Makers of network switches and cards need a single-port SFP+ cage with a heat sink: the metal housing on the board into which a technician slides a pluggable transceiver from the aisle while the rack runs. It must guide the module, hold it until its release bail is worked, earth it to the panel on all four sides, and keep it cool. Some hosts blow air front to rear, others across the board.

The host is fixed. Its board is 1.57 mm thick, with the twenty plated holes of INF-8074: side rows 14.25 mm apart, rear row 37.1 mm behind the first hole. An SFF-8083 connector takes the last 15 mm of the port's floor. The panel opening is 15.25 x 10.4 mm. Its lower edge lies 0.4 ±0.1 mm below the board's top face, and the panel's rear face 3.5 ±0.3 mm behind the mouth.

SFF-8432 sets the bay at 14.0 x 8.95 mm and the cage at 48.7 mm long. Modules are 13.55 ±0.25 mm wide, 8.55 ±0.15 mm high and reach 47.5 mm in. A triangular latch post under them, 2.65 mm wide, 2.6 mm long and 0.65 mm high, seats 2.45 to 2.65 mm behind the mouth.

We run moulding, machining, presses, a toolroom and welding, and buy in castings, extrusions, springs, fasteners and surface treatment.

| Target | Value |
| --- | --- |
| Yearly volume | 200,000 |
| Factory cost | 1.50 euros at most |
| Height over board, module in | 16 mm at most |
| Length behind mouth | 55 mm at most |
| Mass | 9 g at most |
| Module heat | 1.5 W, case at most 40 K over air at 1.5 m/s |
| Force of the heat path on the module | 5 to 15 N |
| Pull on a latched module | holds 90 N |
| Force to release the latch | 20 N at most |
| Module swaps | 100 |
| Temperature | -55 to +85 °C |

# The design

**What the panel leaves me**

The bay is 14.0 x 8.95 mm and the panel opening 15.25 x 10.4 mm. Walls and earthing contact must share 0.625 mm a side. A zinc casting with 0.6 mm walls would be 15.2 mm wide and leave 0.025 mm a side for contact. As a plain sleeve it would also weigh 2 x (14.6 + 9.55) x 0.6 x 48.7 mm³ x 6.6 g/cm³ = 9.3 g. The connector's opening takes off only 0.8 g, which leaves 0.5 g for the heat sink. So the cage is folded strip, 0.25 mm thick. That leaves 0.375 mm at each side, 0.35 mm above and 0.6 mm below, since the opening reaches further down than up.

At 200,000 a year a progressive die pays. I could make a tray and a lid, but that needs two dies and a joint along both sides. One blank gives roof, sides, floor and rear wall. Copper alloys solder readily, but cost more. I take half-hard 304 stainless, yield 760 MPa or more, with 1.5 microns of nickel so that the tails take solder.

**Closing the box round straight tails**

Seven tails come down from each side, three from the rear wall and three from the floor. Eight of the side tails have shoulders that hold the floor 0.2 mm off the board. Tails are 0.6 mm wide and reach 3 mm below the board's top face, so 1.4 mm shows beneath.

The floor folds in from the right-hand wall. Our die bends along one unbroken line and would fold the tails too, so the fold stops at 14.9 mm, before the first tail on that side. Behind it, two flaps climb the outside of the left wall and lock over lances. They stand 0.27 mm proud, which would use most of the panel gap, so they start 13.3 mm behind the mouth. At the mouth the left wall turns in by 0.8 mm instead, and is laser-welded to the floor. The floor ends at 33.5 mm, clear of the connector. Two ears on the rear wall lock round the sides.

Nominal modules have 0.225 mm of play a side. A shallow bridge in each side wall, 40 mm in, narrows the bay to 13.8 mm and centres the module before the connector. Two tabs at 47.85 mm stand behind the longest module.

**The latch**

A separate latch spring would need another die and another weld, so I cut the tongue from the floor: 5 mm wide, between slits 7.6 mm long, rising 6.5 degrees toward the mouth. A triangular hole takes the post. Its straight front edge lies 0.1 to 0.3 mm before the seated post. A pull loads the tongue in its own plane: beside the hole two strips of 0.8 x 0.25 mm carry 90 N at about 220 MPa.

To release a module of nominal height, which the bail's push holds up against the roof, the catch must go down 0.83 mm. If the root were rigid, a plain 5 mm strip would take about 14 N at the lip for that. The hole and the bending floor make it softer: I estimate 5 N. Stress is the tighter matter: 5 N x 7.3 mm / 0.052 mm³ is 700 MPa at the root, and I reckon with 740, which is why the strip is ordered half-hard. That is too near its 760 for an estimate, so even this case isn't shown to be free of set.

**Earthing at the panel**

Conductive foam would have to live in a 0.35 mm gap, be wiped by the panel and keep its spring at 85 °C. Fingers cut from the cage would be five times as thick as 0.05 mm foil, with five times the strain for the same bend. So a collar of 301 spring foil wraps the mouth, with five arched fingers above, five below and three on each side. Free, they stand 0.9, 1.15 and 0.675 mm off the cage. The panel bears on the slope before the crests. The slots are closed at both ends, so there are no loose tips to snag. Underneath, the band is notched for the latch's lip.

**Heat across a moving gap**

A sink fixed to the roof would leave about 0.4 mm of air over the module. Across 9.4 x 26 mm, 1.5 W through that air costs some 95 K. A soft pad would be scraped at every swap. The sink must therefore touch dry and move.

It floats in a roof window. A boss hangs 0.75 mm into the bay, with a 2 mm ramp in front. A module lying on the floor lifts it 0.2 to 0.5 mm, depending on the module's height. When a module is drawn out it drags the sink forward, and the ramp could climb the window's edge. A tab bent up from the roof, 0.1 mm before the sink's base, prevents that.

The sink is aluminium 6063, 11.7 x 36.2 mm, with fifty pins 1.3 mm square. Plain fins would cost less, but block air from the side. The upper surface is about 940 mm²; at an assumed 60 W/m²K, 1.5 W needs 27 K. A plain plate of that outline has 424 mm² and would need 59 K. Taller pins would fit under 16 mm, but by this sum I don't need them. A five-fin extrusion, sawn, cross-cut with a 1.5 mm cutter and skimmed on the boss, needs no casting or forging tool. It is tumbled and black anodised.

**Holding the sink down**

Screws and coil springs add parts and handling. A bail that swings down behind the cage sweeps about the cage's height, 9 mm, and so reaches 57.7 mm, over the limit. I use one stamped clip of 0.18 mm half-hard 304, left bare and passivated. Two feet slide under roof hooks; a flat rear leg snaps between two catches of the rear wall, which stand only 0.3 mm proud. Four tongues press on low ledges at the sink's ends, drawn in by 0.15 mm when the port is empty. Flat rails would bow and swallow the lift, so each is folded up and back into a hem 0.8 mm high, over fifty times as stiff.

**Putting it together**

Nothing is bought in finished: only strip, foil, extrusion and surface treatment. The die folds and locks the cage, and the mouth seam is welded. The collar slides on, 0.2 mm behind the edge, and is laser-spotted along its band. Both are plated as one, which also covers the cut edges of the tails. The sink drops in, the clip's feet go under the hooks, and its rear is pressed down until it snaps.

**Check against the brief**

- Volume: not shown. Three stamped pieces and one cut extrusion suit it, but the times for welding and for cutting the sink have to be worked out.
- Cost: not costed; material, press time, welding, sink cutting, surface treatment and assembly have to be added up against the 1.50 euros. One-blank cage, stainless strip, cut extrusion and a clip without fasteners serve it.
- Height: met. 13.55 mm empty; about 14.2 mm at the front pins with the tallest module latched.
- Length: met, 49.0 mm over the catches.
- Mass: met, 7.4 g.
- Heat: to be tested. The 27 K leaves 13 K for the dry contact. With air from the side, the hems shade the lowest 0.4 mm of the 2.1 mm pin gaps.
- Force on the module: estimated at 5.3 to 6.6 N for a nominal module, but 4.8 N for the lowest, so narrowly missed there. The clip's tongues must be drawn deeper into the ledges; how far has to be worked out together with the clip's set, which grows with it. To be measured.
- Pull of 90 N: to be tested. The side strips' 220 MPa is plain tension; the short bar before the hole also bends, and bends them with it. A hand sum is poor for so stubby a beam, so bar and strips must first be computed as one.
- Release: force met by calculation, under 14 N for a nominal module and under 17 N for the tallest. The catch clears the nominal post by only 0.04 mm. The tallest module's post hangs 0.15 mm lower; the longer stroke would take the root to about 870 MPa, over its yield, so that case is missed. The slits must run further back, so that the same stroke bends the root less; their length has to be worked out together with the 90 N pull, since a longer tongue is softer, and then tested.
- Earthing on four sides: to be tested. With a centred port the least squeeze is 0.17 mm above, 0.09 mm below and 0.10 mm at the sides; a port 0.1 mm off centre may lose one side. The side and lower fingers must stand higher, by an amount to be weighed against their set.
- 100 swaps: to be tested. The latch's slit ends yield locally and may lower the catch once by 0.04 mm. The clip and the top fingers may take a set of about 0.01 mm at the tolerance limits.
- Temperature: met; every piece is metal, and 75 K from room temperature the boss shifts 28 x 75 x 0.000006 = 0.01 mm against its window, which has 0.15 mm of play.

The deeper-drawn clip tongues, the longer latch slits and the higher collar fingers are not in the model yet: it still has the tongues drawn in by 0.15 mm and the slits 7.6 mm long.

Two fits need watching. The widest module, 13.8 mm, has no clearance at the bridges, so they must be made shallower by as much as the bay's width may vary. The tongue's crest stands 0.64 mm over the floor, and even the lowest module can rise only 8.95 - 8.4 = 0.55 mm, so every module rides in on the crest and presses the lip down with it. The lip's upper edge lies 0.70 mm below the crest and the post reaches 0.65 mm below the module, so the post meets the lip's slope only some 0.05 mm above that edge, where a burr or a slightly higher post could catch. The lip must reach lower, as far as the room beneath allows. Neither change is drawn yet; the lip goes first on the test list.

design.py (build123d, millimetres) builds the pieces and their assembly, and ends with product, the parts list, where each made piece names the folder of its shop programs. Its other words: bodies: what moves as one, the first standing still; joins: how the copies of a body hold; joints: a tree, each at 0 in the pose drawn; flexible: thin and springy; stops: copies that meet at the end of a range; followers: pushed along until they touch; order: each copy with the way it comes from, and how far; show: about six seconds of the product at work; stands: false if it is held, hung or bolted down; mounted: what a wall, door or bench holds; bends: pressed aside as the other moves; part_of: the larger machine; limbs: a latch, tab or flap that bends as part of its piece; yearly: how many are made in a year; spec: the ratings, loads, sizes and flows of such a product; turn: leaves its place by turning.

FILE: design.py
"""Single-port SFP+ cage with solder tails and a riding heat sink. The mouth faces -y."""
from math import degrees, radians, tan

from build123d import *


STRIP_TEMPER = "half-hard, ASTM A666, yield 760 MPa or more"  # cage and clip
NICKEL = 1.5  # microns on cage and collar, so that the tails take solder

# Cage
T, R = 0.25, 0.25  # strip, inside bend radius
BAY_W, BAY_H, LENGTH = 14, 8.95, 48.7  # SFF-8432 cage
WIDEST_MODULE, MODULE_H = 13.8, 8.55  # SFF-8432 module, 13.55 +-0.25 wide
TAIL_L, TAIL_W, STANDOFF, SHOULDER_W, NOTCH_H = 3, 0.6, 0.2, 2.2, 0.9
SHOULDER_ROOM, TAIL_ROOM = 1.2, 4.2  # cut from the floor
SEAM, SLIT, RELIEF = 0.02, 0.3, 0.5  # between folded faces; narrowest punch; beside a tail
CORNER = R + T
SIDE = BAY_W / 2 + T
FLOOR = TAIL_L + STANDOFF
ROOF = FLOOR + BAY_H + 2 * T
SKIRT = FLOOR + T  # free lower edge of the walls
WALL_END = LENGTH - CORNER
DATUM = LENGTH - T / 2 - 37.1  # first hole of the INF-8074 host board layout
NEAR_POSTS = [DATUM + y for y in (5, 15, 25, 35)]
FAR_POSTS = [DATUM + y for y in (0, 10, 20, 30)]
PLAIN_TAILS = [DATUM + y for y in (22.8, 27.5, 32.5)]
REAR_TAILS = [-4.8, 0, 4.8]
FLOOR_TAILS = [(1.45, DATUM, 1), (-1.45, DATUM + 20, -1), (3.95, DATUM + 20, -1)]  # x, y, and the way that each is cut from the floor
FOLD_END = NEAR_POSTS[0] - SHOULDER_W / 2 - RELIEF  # the floor's fold ends before the first tail
FLOOR_END = PLAIN_TAILS[0] - 0.8  # open behind for the SFF-8083 connector
FLAP_W, FLAP_TOP, FLAP_LOCK_Z, FLAP_LOCK_PITCH = 6.4, 6.6, 5.3, 3.4  # seam on the far side
RETURN_W, RETURN_L = 0.8, 9.7  # at the mouth the far wall turns in, and is laser-welded to the floor
EAR_L, EAR_H, EAR_LOCK_Y = 3.2, 2.05, 47
LOCK_L, LOCK_W, LOCK_RISE, LOCK_PLAY, LOCK_SEAT = 1.4, 0.9, 12, 0.15, 0.05  # lances in the windows of ears and flaps; play beside and at the tip
STOP_Y, STOP_Z, STOP_W, STOP_L, STOP_ROOT = 47.85, 10.35, 1.9, 1.2, 46.7  # behind the longest SFF-8432 module
BRIDGE_Y, BRIDGE_Z, BRIDGE_L, BRIDGE_W = 40.35, 5.9, 2.3, 1  # flat between short ramps
BRIDGE_H = round((BAY_W - WIDEST_MODULE) / 2, 2)  # they guide the module before the connector, sunk no deeper than lets the widest pass
LATCH_W, LATCH_GAP, LATCH_L = 5, 0.5, 7.6  # the tongue lies between two slits from the mouth
LATCH_ROOT, LATCH_CREST, LATCH_RISE = 7, 1.15, 6.5  # it rises from its root to its crest, by degrees
LIP_Y, LIP_DROP = 0.3, 0.7  # the lip ends just below the floor's top
CATCH_Y, CATCH_W, CATCH_L, CATCH_R = 2.3, 3.6, 3.95, 0.2  # for the SFF-8432 latch post of 2.65 x 2.6 x 0.65, which seats 2.45 to 2.65 behind the mouth
CATCH_H = (LATCH_ROOT - CATCH_Y) * tan(radians(LATCH_RISE))  # over the floor; the tongue holds the module up against the roof
POST_H, CATCH_CLEAR = 0.65, 0.04  # the post stands under the module; pressed, the catch lies this far below it
LATCH_SWING = round(degrees((CATCH_H + MODULE_H + POST_H - BAY_H + CATCH_CLEAR) / (LATCH_L - CATCH_Y)), 1)
HOOK_X, HOOK_Y, HOOK_W, HOOK_L, HOOK_PLAY = 4.4, 9, 2, 1.8, 0.1  # the clip's feet hang under these and butt in their roots
PAD_ROOT, PAD_TIP, PAD_L, PAD_H, PAD_RAMP, PAD_PLAY = 1.9, 2.8, 1.85, 0.3, 0.45, 0.2  # tapered catches for the clip's leg

# Heat sink
SINK_Y, SINK_L, SINK_H = 28.35, 36.2, 3.9
PIN, COLUMNS, ROWS, PITCH_X, PITCH_Y = 1.3, 5, 10, 2.6, 2.8
SINK_W, FIELD_L = (COLUMNS - 1) * PITCH_X + PIN, (ROWS - 1) * PITCH_Y + PIN
LEDGE, GROOVE_FLOOR, CROSS_FLOOR = 1, 2, 1.8  # heights over the underside
LIFT, MOST_LIFT = 0.35, 0.5  # how far a module raises the sink, and how far the tallest does
BOSS_W, BOSS_L, BOSS_H = 9.4, 28, T + BAY_H - MODULE_H + LIFT
RAMP_L, RAMP_H, BOSS_PLAY = 2, BOSS_H - T, 0.15  # the ramp starts level with the bay's ceiling
FENCE_W, FENCE_H, FENCE_PLAY = 3, 1, 0.1  # tab of the roof before the sink, against the drag of a module that is drawn out

# Clip
CLIP_T, CLIP_R = 0.18, 0.18  # strip; inside bend radius, no less than the thickness
CLIP_W, CLIP_FRONT, CLIP_TOP = 13.7, 7.8, ROOF + 1.95
FRAME_W, FRAME_L, GUSSET_L = 12.1, 36.2, 3.9  # the window round the pins
HEM_X, HEM_Y, HEM_L, HEM_W, HEM_H, HEM_RELIEF = 6.9, 28.3, 35.9, 0.9, 0.8, 0.9  # each rail is folded up, then back flat over itself
FOOT_L, FOOT_GAP = 1.5, 5.8
RIB_Y, RIB_L, RIB_W, RIB_H = 9.1, 11, 0.3, 0.15
TONGUE_X, TONGUE_W, TONGUE_R = 3.1, 2, 0.5
NOOK_R = 0.25  # the window is rounded at both sides of a tongue's root
PRELOAD = 0.15  # the tongues are drawn this far into the ledges that they press on
TONGUE = [(-0.3, 0), (0.4, 0), (1.5, 0.7), (3.9, -0.92 - PRELOAD), (4.5, -0.43 - PRELOAD)]  # reach and rise from the window's end
LEG_W, LEG_SHOULDER, LEG_END, NICK_R = 8.9, 11.15, 5.9, 0.35
LEG_FREE = 0.5  # degrees that the leg is bent further than it sits, so that it hugs the rear wall
BAR_Z, BAR_H, EYE_W, EYE_H = 8.5, 1.7, 3.4, 1.9  # the bar between the leg's eye and its notch

# EMI collar
FOIL, FOIL_R, KNEE_R = 0.05, 0.2, 0.4
BAND_FRONT, BAND_BACK, FINGER_ROOT = 0.2, 1.85, 1.5
BEZEL_W, BEZEL_H, BEZEL_DROP = 15.25, 10.4, 0.4  # SFF-8432 bezel opening, and how far it reaches below the board's top face (INF-8074)
SILL = TAIL_L - BEZEL_DROP  # its lower edge lies further from the cage than its upper, so the lower fingers stand higher
TOP_SQUEEZE, SIDE_SQUEEZE = 0.55, 0.3  # the crests stand this far beyond it; the bezel bears on the slope before them
ARCH = [(FINGER_ROOT, 0), (1.75, 0), (3.1, 0.65), (4.55, 1), (5.7, 0.65)]  # y, and share of the crest's height
TOP_FINGERS, SIDE_FINGERS = (12.9, 5, 2.87), (7.9, 3, 2.65)  # width of the group, count, pitch
SLOT_W, SLOT_FRONT, SLOT_BACK = 0.35, 1.9, 4.35  # the slots end just short of the root's and the crest's bend
UNDER_FRONT, UNDER_BAR = 2.5, 0.4  # under the latch the foil starts behind the lip, with a bar before its slots

FROM_BELOW, FROM_ABOVE = (Align.CENTER, Align.MIN), (Align.CENTER, Align.MAX)


def folded(plane, points, t=T, r=R):
    """Section of a strip that is folded along its middle line; r: one inside radius, or one for each bend."""
    with BuildSketch(plane) as section:
        with BuildLine():
            FilletPolyline(points, radius=[v + t / 2 for v in r] if isinstance(r, tuple) else r + t / 2)
        trace(line_width=t)
    return section.sketch


def tails(plain, posts=(), top=FLOOR + 1):
    """Solder tails along a lower edge; posts have a shoulder that stands on the board."""
    with BuildSketch() as row:
        with Locations([(u, 0) for u in [*plain, *posts]]):
            RectangleRounded(TAIL_W, top, 0.25, align=FROM_BELOW)
        for u in posts:
            with Locations((u, TAIL_L)):
                RectangleRounded(SHOULDER_W, 1.8, 0.3, align=FROM_BELOW)
    return row.sketch


def raised(outline, line, r=R):
    """The metal inside an outline, pressed out to the given middle line."""
    with BuildPart() as metal:
        extrude(folded(Plane.YZ, line, r=r), 2, both=True)
        extrude(outline, 1, both=True, mode=Mode.INTERSECT)
    return metal.part


def pad_outline(gap=0):
    """A catch of the rear wall, from its root along y; with a gap, the opening that it is cut from."""
    with BuildSketch() as outline:
        root, tip, length = PAD_ROOT / 2 + gap, PAD_TIP / 2 + 1.3 * gap, PAD_L + 1.4 * gap
        Polygon((-root, 0), (root, 0), (tip, length), (-tip, length), align=None)
    return outline.sketch


def site(origin, along, pressed):
    """A form's place in the middle of the cage's strip: y runs along it, z the way it is pressed."""
    return Plane(origin, x_dir=Vector(along).cross(Vector(pressed)), z_dir=pressed)


MID_X, MID_FLOOR, MID_ROOF, MID_REAR = SIDE - T / 2, FLOOR + T / 2, ROOF - T / 2, LENGTH - T / 2
HOOK_H = T + CLIP_T + HOOK_PLAY
LOCKS = [site((hand * MID_X, EAR_LOCK_Y, SKIRT + EAR_H / 2), (0, -1, 0), (hand, 0, 0)) for hand in (1, -1)]
LOCKS += [site((-MID_X, y + end * FLAP_LOCK_PITCH / 2, FLAP_LOCK_Z), (0, 0, 1), (-1, 0, 0)) for y in NEAR_POSTS[:2] for end in (1, -1)]
HOOKS = [site((hand * HOOK_X, HOOK_Y, MID_ROOF), (0, -1, 0), (0, 0, 1)) for hand in (1, -1)]
BRIDGES = [site((hand * MID_X, BRIDGE_Y, BRIDGE_Z), (0, 1, 0), (-hand, 0, 0)) for hand in (1, -1)]
PADS = [site((0, MID_REAR, BAR_Z + up * (BAR_H / 2 + gap + PAD_L)), (0, 0, -up), (0, 1, 0)) for up, gap in ((1, 0), (-1, PAD_PLAY))]


def make_shell():
    """The cage as cut and folded, without its lances."""
    lap = MID_X + T + SEAM
    with BuildPart() as shell:
        # Roof and sides, with the window for the sink's boss
        extrude(folded(Plane.XZ, [(-MID_X, SKIRT), (-MID_X, MID_ROOF), (MID_X, MID_ROOF), (MID_X, SKIRT)]), -WALL_END)
        with BuildSketch(Plane.XY.offset(ROOF)):
            with Locations((0, SINK_Y)):
                RectangleRounded(BOSS_W + 2 * BOSS_PLAY, BOSS_L + 2 * BOSS_PLAY, 0.25)
        extrude(amount=-T, mode=Mode.SUBTRACT)

        # Fence, cut from the roof under the sink and bent up
        fence = SINK_Y - SINK_L / 2 - FENCE_PLAY - T / 2
        with BuildSketch(Plane.XY.offset(ROOF)):
            with Locations((0, fence - CORNER - SLIT)):
                RectangleRounded(FENCE_W + 2 * SLIT, FENCE_H + CORNER + 2 * SLIT, SLIT / 2, align=FROM_BELOW)
        extrude(amount=-T, mode=Mode.SUBTRACT)
        extrude(folded(Plane.YZ, [(fence - 1, MID_ROOF), (fence, MID_ROOF), (fence, ROOF + FENCE_H)]), FENCE_W / 2, both=True)

        # Floor, in one piece, folded in from the near side; its rear lies between the walls, held by flaps and tails
        with Locations((SIDE, 0, FLOOR)):
            Box(1, 2 * FOLD_END, 2 * CORNER, mode=Mode.SUBTRACT)
        extrude(folded(Plane.XZ, [(MID_X, FLOOR + 1), (MID_X, MID_FLOOR), (0, MID_FLOOR)]), -FOLD_END)
        with Locations((SEAM - BAY_W / 2, 0, FLOOR)):
            Box(BAY_W - SEAM - SLIT, FLOOR_END, T, align=Align.MIN)
        for y in NEAR_POSTS[:2]:
            # Room for the tail that stays straight
            with Locations((SIDE, y, FLOOR)):
                Box(2 * SHOULDER_ROOM, SHOULDER_W + 2 * RELIEF, 2 * NOTCH_H, mode=Mode.SUBTRACT)
                Box(2 * TAIL_ROOM, TAIL_W + 2 * RELIEF, 2 * T, mode=Mode.SUBTRACT)
            # Seam flap, up the outside of the far wall
            with Locations((-SIDE, y, FLOOR)):
                Box(2 * (T + SLIT), FLAP_W + 2 * SLIT, 2 * (CORNER + SEAM), mode=Mode.SUBTRACT)
            flap = folded(Plane.XZ.offset(-y), [(SIDE - TAIL_ROOM, MID_FLOOR), (-lap, MID_FLOOR), (-lap, FLAP_TOP)])
            extrude(flap, FLAP_W / 2, both=True)

        # Return of the far wall, which closes the mouth
        with Locations((-SIDE, 0, FLOOR)):
            Box(2 * (RETURN_W + SEAM), 2 * (RETURN_L + SEAM), 2 * T, mode=Mode.SUBTRACT)
            Box(2 * T, 2 * (RETURN_L + SLIT), 2 * NOTCH_H, mode=Mode.SUBTRACT)
        extrude(folded(Plane.XZ, [(-MID_X, FLOOR + 1), (-MID_X, MID_FLOOR), (RETURN_W - SIDE, MID_FLOOR)]), -RETURN_L)

        # Latch tongue: it rises toward the mouth and ends in a lip
        with BuildSketch(Plane.XY.offset(FLOOR)):
            Rectangle(LATCH_W + LATCH_GAP, LATCH_ROOT + 0.1, align=FROM_BELOW)
            with GridLocations(LATCH_W + LATCH_GAP, 0, 2, 1):
                SlotOverall(2 * LATCH_L, LATCH_GAP, rotation=90)
        extrude(amount=T, mode=Mode.SUBTRACT)
        crest = MID_FLOOR + (LATCH_ROOT - LATCH_CREST) * tan(radians(LATCH_RISE))
        tongue = [(LATCH_ROOT + 1, MID_FLOOR), (LATCH_ROOT, MID_FLOOR), (LATCH_CREST, crest), (LIP_Y, crest - LIP_DROP)]
        extrude(folded(Plane.YZ, tongue, r=2 * R), LATCH_W / 2, both=True)
        with BuildSketch(Plane(Pos(0, LATCH_ROOT, MID_FLOOR) * Rot(X=-LATCH_RISE))) as catch:
            with Locations((0, CATCH_Y - LATCH_ROOT)):
                Polygon((-CATCH_W / 2, 0), (CATCH_W / 2, 0), (0, CATCH_L), align=None)
            fillet(catch.vertices(), CATCH_R)
        extrude(amount=T, both=True, mode=Mode.SUBTRACT)

        # Module stops, bent in from the sides
        with BuildSketch(Plane.YZ):
            with Locations((STOP_ROOT, STOP_Z)):
                RectangleRounded(2, STOP_W + 2 * SLIT, SLIT / 2, align=(Align.MIN, Align.CENTER))
        extrude(amount=SIDE, both=True, mode=Mode.SUBTRACT)
        for hand in 1, -1:
            stop = [(hand * MID_X, STOP_ROOT), (hand * MID_X, STOP_Y + T / 2), (hand * (MID_X - STOP_L), STOP_Y + T / 2)]
            extrude(folded(Plane.XY.offset(STOP_Z), stop), STOP_W / 2, both=True)

        # Rear wall, folded down from the roof, and its ears round the sides
        extrude(folded(Plane.YZ, [(WALL_END - 1, MID_ROOF), (MID_REAR, MID_ROOF), (MID_REAR, SKIRT)]), SIDE - CORNER, both=True)
        with BuildSketch(Plane.XZ.offset(-LENGTH)):
            with Locations((0, ROOF - CORNER)):
                Rectangle(2 * SIDE, BAY_H - R - EAR_H - SLIT, align=FROM_ABOVE)
            add(tails(REAR_TAILS))
        extrude(amount=T)
        ears = [(lap, LENGTH - EAR_L), (lap, MID_REAR), (-lap, MID_REAR), (-lap, LENGTH - EAR_L)]
        extrude(folded(Plane.XY.offset(SKIRT), ears), EAR_H, dir=(0, 0, 1))
        for lock in LOCKS:
            with BuildSketch(lock.offset(T / 2 + SEAM)):
                with Locations((0, LOCK_L / 2)):
                    RectangleRounded(LOCK_W + 2 * LOCK_PLAY, LOCK_L + LOCK_PLAY, LOCK_PLAY, align=FROM_ABOVE)
            extrude(amount=T, mode=Mode.SUBTRACT)

        # Catches that step out of the rear wall; a slit runs round each
        step = [(-2, 0), (T, 0), (T + PAD_RAMP, PAD_H), (PAD_L, PAD_H)]
        for pad in PADS:
            extrude(pad * pad_outline(SLIT), T, both=True, mode=Mode.SUBTRACT)
            add(pad * raised(pad_outline(), step))

        # Tails of the sides and of the floor
        for hand, posts in (1, NEAR_POSTS), (-1, FAR_POSTS):
            extrude(Plane.YZ.offset(hand * MID_X) * tails(PLAIN_TAILS, posts), T / 2, both=True)
        for x, y, way in FLOOR_TAILS:
            with Locations((x, y + way * (TAIL_ROOM / 2 - CORNER), FLOOR)):
                Box(TAIL_W + 2 * SLIT, TAIL_ROOM, 2 * T, mode=Mode.SUBTRACT)
            extrude(folded(Plane.YZ.offset(x), [(y - way, MID_FLOOR), (y, MID_FLOOR), (y, 1)]), TAIL_W / 2, both=True)
            extrude(Plane.XZ.offset(-y) * tails([x], top=2), T / 2, both=True)
    return shell.part


def make_cage():
    lock, hook, span, ramp = LOCK_L / 2, HOOK_L / 2, BRIDGE_L / 2, 2 * BRIDGE_H
    forms = [  # places, sheared outline, middle line of the metal: seam locks, roof hooks, side bridges
        (LOCKS, Pos(0, lock) * Rectangle(LOCK_W, LOCK_L + 0.1, align=FROM_ABOVE), [(-2, 0), (-lock, 0), (lock - LOCK_SEAT, LOCK_L * tan(radians(LOCK_RISE)))]),
        (HOOKS, Pos(0, hook) * Rectangle(HOOK_W, HOOK_L + 0.2, align=FROM_ABOVE), [(-2, 0), (-hook, 0), (HOOK_H - hook, HOOK_H), (hook - 0.2, HOOK_H)]),
        (BRIDGES, Rectangle(BRIDGE_W, BRIDGE_L + 2 * T), [(-2, 0), (-span, 0), (ramp - span, BRIDGE_H), (span - ramp, BRIDGE_H), (span, 0), (2, 0)]),
    ]
    with BuildPart() as cage:
        add(make_shell())
        for sites, outline, line in forms:
            extrude([(place * outline).face() for place in sites], T / 2, both=True, mode=Mode.SUBTRACT)
            with Locations(sites):
                add(raised(outline, line))
    return cage.part


def sink_profile(stock=0):
    """Section of the extrusion, in x and z; stock is left on the boss for skimming."""
    with BuildSketch() as profile:
        Rectangle(SINK_W, GROOVE_FLOOR, align=FROM_BELOW)
        Rectangle(BOSS_W, BOSS_H + stock, align=FROM_ABOVE)
        with GridLocations(PITCH_X, 0, COLUMNS, 1):
            Rectangle(PIN, SINK_H, align=FROM_BELOW)
    return profile.sketch


def make_heat_sink():
    """Origin: the middle of the underside, which lies on the roof."""
    with BuildPart() as sink:
        extrude(Plane.XZ * sink_profile(), SINK_L / 2, both=True)
        with BuildSketch(Plane.YZ):
            # Cross cuts and ledges
            with Locations((0, CROSS_FLOOR)), GridLocations(PITCH_Y, 0, ROWS - 1, 1):
                Rectangle(PITCH_Y - PIN, SINK_H, align=FROM_BELOW)
            with Locations((0, LEDGE)), GridLocations(FIELD_L + SINK_L, 0, 2, 1):
                Rectangle(SINK_L, SINK_H, align=FROM_BELOW)
            # Ends of the boss, and the ramp that the module meets
            with GridLocations(BOSS_L + SINK_L, 0, 2, 1):
                Rectangle(SINK_L, BOSS_H, align=FROM_ABOVE)
            with Locations((-BOSS_L / 2, -BOSS_H)):
                Polygon((0, 0), (RAMP_L, 0), (0, RAMP_H), align=None)
        extrude(amount=SINK_W, both=True, mode=Mode.SUBTRACT)
    return sink.part


def make_clip_frame():
    """The clip as cut and folded, without its rib."""
    t, edge, root = CLIP_T, CLIP_W / 2, FRAME_L / 2
    foot, top, front, back = ROOF + HOOK_PLAY + t / 2, CLIP_TOP - t / 2, CLIP_FRONT + t / 2, LENGTH + t / 2
    with BuildPart() as clip:
        # Feet, front wall, top and rear leg
        section = [(CLIP_FRONT + FOOT_L, foot), (front, foot), (front, top), (back, top), (back, LEG_END)]
        extrude(folded(Plane.YZ, section, t, CLIP_R), edge, both=True)
        with BuildSketch(Plane.XZ.offset(-CLIP_FRONT)):
            with Locations((0, CLIP_TOP - CLIP_R - t)):
                Rectangle(FOOT_GAP, 2, align=FROM_ABOVE)
                SlotOverall(FOOT_GAP + 0.5, 0.6, align=FROM_ABOVE)
        extrude(amount=-FOOT_L, mode=Mode.SUBTRACT)
        with BuildSketch(Plane.XZ.offset(-back)):
            with Locations((LEG_W / 2, LEG_SHOULDER)):
                RectangleRounded(CLIP_W, CLIP_W, 0.5, align=(Align.MIN, Align.MAX))
            with Locations((LEG_W / 2, BAR_Z + BAR_H / 2)):
                Circle(NICK_R)
            mirror(about=Plane.YZ)
            with Locations((0, BAR_Z)), GridLocations(0, BAR_H + EYE_H, 1, 2):
                RectangleRounded(EYE_W, EYE_H, 0.1)
        extrude(amount=t, both=True, mode=Mode.SUBTRACT)

        # Window with gussets; the rails are cut free and hemmed
        inner, outer = TONGUE_X - TONGUE_W / 2, TONGUE_X + TONGUE_W / 2
        half = [(outer + 2 * NOOK_R, NOOK_R - root), (FRAME_W / 2, GUSSET_L - root), (FRAME_W / 2, root - GUSSET_L), (outer + 2 * NOOK_R, root - NOOK_R)]
        with BuildSketch(Plane.XY.offset(top)):
            with Locations((0, SINK_Y)):
                Polygon(*half, *[(-x, -y) for x, y in half], align=None)
                RectangleRounded(2 * inner, FRAME_L, NOOK_R)
                with GridLocations(2 * (outer + NOOK_R), 0, 2, 1):
                    SlotOverall(FRAME_L, 2 * NOOK_R, rotation=90)
            with Locations((0, HEM_Y)):
                with GridLocations(2 * HEM_X, 0, 2, 1):
                    Rectangle(2 * (CLIP_R + t), HEM_L)
                with GridLocations(CLIP_W, HEM_L + SLIT, 2, 2):
                    SlotOverall(2 * HEM_RELIEF, SLIT)
        extrude(amount=t, both=True, mode=Mode.SUBTRACT)
        wall, crown = HEM_X - t / 2, top + HEM_H - t
        for hand in 1, -1:
            hem = [(hand * FRAME_W / 2, top), (hand * wall, top), (hand * wall, crown), (hand * (HEM_X - HEM_W), crown)]
            extrude(folded(Plane.XZ.offset(-HEM_Y), hem, t, CLIP_R), HEM_L / 2, both=True)

        # Spring tongues, down onto the sink's ledges
        for end in 1, -1:
            line = [(SINK_Y + end * (root - reach), top + rise) for reach, rise in TONGUE]
            for x in -TONGUE_X, TONGUE_X:
                extrude(folded(Plane.YZ.offset(x), line, t, TONGUE_R), TONGUE_W / 2, both=True)
    return clip.part

def make_clip():
    with BuildPart() as clip:
        add(make_clip_frame())
        # Rib, embossed across the front bar
        for z, mode in (CLIP_TOP, Mode.ADD), (CLIP_TOP - CLIP_T, Mode.SUBTRACT):
            with BuildSketch(Plane.XY.offset(z)):
                with Locations((0, RIB_Y)):
                    SlotOverall(RIB_L + 2 * RIB_H, RIB_W + 2 * RIB_H)
            extrude(amount=RIB_H, taper=45, mode=mode)
    return clip.part

def fingers(width, count, pitch, height, notch=0):
    """A group of arched fingers over the plane z = 0, joined by a bar at their free end; height: from the cage to the crest; notch: width left open for the latch's lip."""
    arch = [(y, share * (height - FOIL)) for y, share in ARCH]
    with BuildPart() as group:
        extrude(folded(Plane.YZ, arch, FOIL, (FOIL_R, KNEE_R, KNEE_R)), width / 2, both=True)
        with BuildSketch():
            for slot in GridLocations(pitch, 0, count - 1, 1):
                front = UNDER_FRONT + UNDER_BAR if abs(slot.position.X) < notch / 2 else SLOT_FRONT
                with Locations((slot.position.X, (front + SLOT_BACK) / 2)):
                    SlotOverall(SLOT_BACK - front, SLOT_W, rotation=90)
            if notch:
                RectangleRounded(notch, 2 * UNDER_FRONT, 0.3)
        extrude(amount=1, both=True, mode=Mode.SUBTRACT)
    return group.part


def make_emi_collar():
    x, top, under, notch = SIDE + FOIL / 2, ROOF + FOIL / 2, FLOOR - FOIL / 2, LATCH_W + 2 * LATCH_GAP
    beside, seam = BEZEL_W / 2 - SIDE + SIDE_SQUEEZE, -TOP_FINGERS[0] / 2 - 0.1
    above, below = SILL + BEZEL_H - ROOF + TOP_SQUEEZE, FLOOR - SILL + TOP_SQUEEZE
    groups = [(Pos(0, 0, top), *TOP_FINGERS, above), (Pos(0, 0, under) * Rot(Y=180), *TOP_FINGERS, below, notch)]
    groups += [(Pos(hand * x, 0, (top + under) / 2) * Rot(Y=hand * 90), *SIDE_FINGERS, beside) for hand in (1, -1)]
    with BuildPart() as collar:
        # Band round the mouth, open for the latch's lip; its ends butt under the far corner
        band = [(seam, under), (x, under), (x, top), (-x, top), (-x, under), (seam - SEAM, under)]
        extrude(folded(Plane.XZ.offset(-BAND_FRONT), band, FOIL, FOIL_R), BAND_FRONT - BAND_BACK)
        with Locations((0, 0, under)):
            Box(notch, 2 * UNDER_FRONT, 2 * FOIL, mode=Mode.SUBTRACT)
        # Fingers on all four faces, between reliefs; the lower group runs on under the latch
        for place, width, *sizes in groups:
            with BuildSketch(Plane(place)):
                with Locations((0, FINGER_ROOT)):
                    RectangleRounded(width + 0.4, 1, 0.1, align=FROM_BELOW)
            extrude(amount=FOIL, both=True, mode=Mode.SUBTRACT)
            add(place * fingers(width, *sizes))
    return collar.part


def tongue_pair(name, end):
    """The two tongues at one end of the clip, as a limb."""
    root, x = SINK_Y + end * FRAME_L / 2, TONGUE_X + TONGUE_W / 2 + 0.1
    near, far = sorted([root, root - end * (TONGUE[-1][0] + 0.2)])
    return {"name": name, "of": "Clip-1", "box": [[-x, near, ROOF + LEDGE - 2 * PRELOAD], [x, far, CLIP_TOP + 1]],
            "at": [0, root, CLIP_TOP - CLIP_T / 2], "axis": [-end, 0, 0], "range": [0, 4.5]}


if __name__ == "__main__":
    assembly = Compound(children=[
        Location() * make_cage(),  # Cage-1
        Location() * make_emi_collar(),  # EMI collar-1
        Location((0, SINK_Y, ROOF)) * make_heat_sink(),  # Heat sink-1
        Location() * make_clip(),  # Clip-1
    ])

product = {
    "name": "SFP+ cage with heat sink",
    "yearly": 200000,
    "pieces": {
        # Cage and collar are welded bare, then nickel plated as one
        "Cage": {"folder": "cage", "material": "stainless steel 304", "temper": STRIP_TEMPER, "finish": "silver-bright nickel"},
        "EMI collar": {"folder": "emi_collar", "material": "stainless spring steel 301", "finish": "silver-bright nickel", "flexible": True},
        "Heat sink": {"folder": "heat_sink", "material": "aluminium 6063-T6", "finish": "black anodised"},
        "Clip": {"folder": "clip", "material": "stainless steel 304", "temper": STRIP_TEMPER, "finish": "stainless steel", "flexible": True},
    },
    "bodies": {"cage": ["Cage-1", "EMI collar-1", "Clip-1"], "sink": ["Heat sink-1"]},
    "joins": [
        ["EMI collar-1", "Cage-1", "weld"],  # laser spots along the front edge of the band, on all four faces
        ["Clip-1", "Cage-1", "snap"],  # feet under the roof hooks, the leg's bar between the two catches
    ],
    # The sink floats and may tilt in its window; the module's height, not a stop, ends its rise
    "joints": [{"name": "lift", "type": "slide", "on": "cage", "moves": "sink", "at": [0, SINK_Y, ROOF], "axis": [0, 0, 1], "range": [0, MOST_LIFT]}],
    "stops": [{"joint": "lift", "at": 0, "between": ["Heat sink-1", "Cage-1"]}],
    "limbs": [
        # The module and its post press the latch down, and so does its bail; the floor at its root bends with it
        {"name": "latch", "of": "Cage-1", "box": [[-LATCH_W / 2 - 0.1, 0, FLOOR - 0.4], [LATCH_W / 2 + 0.1, LATCH_L, FLOOR + 1.3]],
         "at": [0, LATCH_L, MID_FLOOR], "axis": [1, 0, 0], "range": [0, LATCH_SWING]},
        tongue_pair("front tongues", -1),
        tongue_pair("rear tongues", 1),
    ],
    "followers": [{"joint": name, "between": [name, "Heat sink-1"], "toward": -1} for name in ("front tongues", "rear tongues")],
    "bends": [["Clip-1", "Heat sink-1"]],  # the tongues take a third of the lift, and the frame bows by the rest
    "order": [
        {"put": ["Cage-1"]},
        {"put": ["EMI collar-1"], "from": [0, -1, 0], "travel": 8},
        {"put": ["Heat sink-1"], "from": [0, 0, 1], "travel": 5},
        {"put": ["Clip-1"], "turn": {"at": [0, CLIP_FRONT + 0.4, ROOF], "axis": [1, 0, 0], "angle": 11}, "path": [[0, -1.2, 0], [0, 0, 8]]},
    ],
    "show": [
        {"move": {"latch": LATCH_SWING}, "seconds": 1},
        {"move": {"lift": LIFT}, "seconds": 1},
        {"move": {"latch": 0}, "seconds": 1},
        {"move": {"latch": LATCH_SWING}, "seconds": 1},
        {"move": {"lift": 0}, "seconds": 1},
        {"move": {"latch": 0}, "seconds": 1},
    ],
    "stands": False,
    "mounted": ["Cage-1"],
    "part_of": "network switch",
    "spec": {
        "mates": [["Cage-1", "SFP cage"]],
        "air": {"in": [0, -1, 0], "watts": 1.5, "rise": 15},
        "size": [49, 15.85, 16.55],
        "grams": 7.4,
        "loads": [{"on": "Cage-1", "newtons": 90, "way": [0, -1, 0], "at": [0, CATCH_Y, FLOOR + CATCH_H + T / 2]}],
    },
}
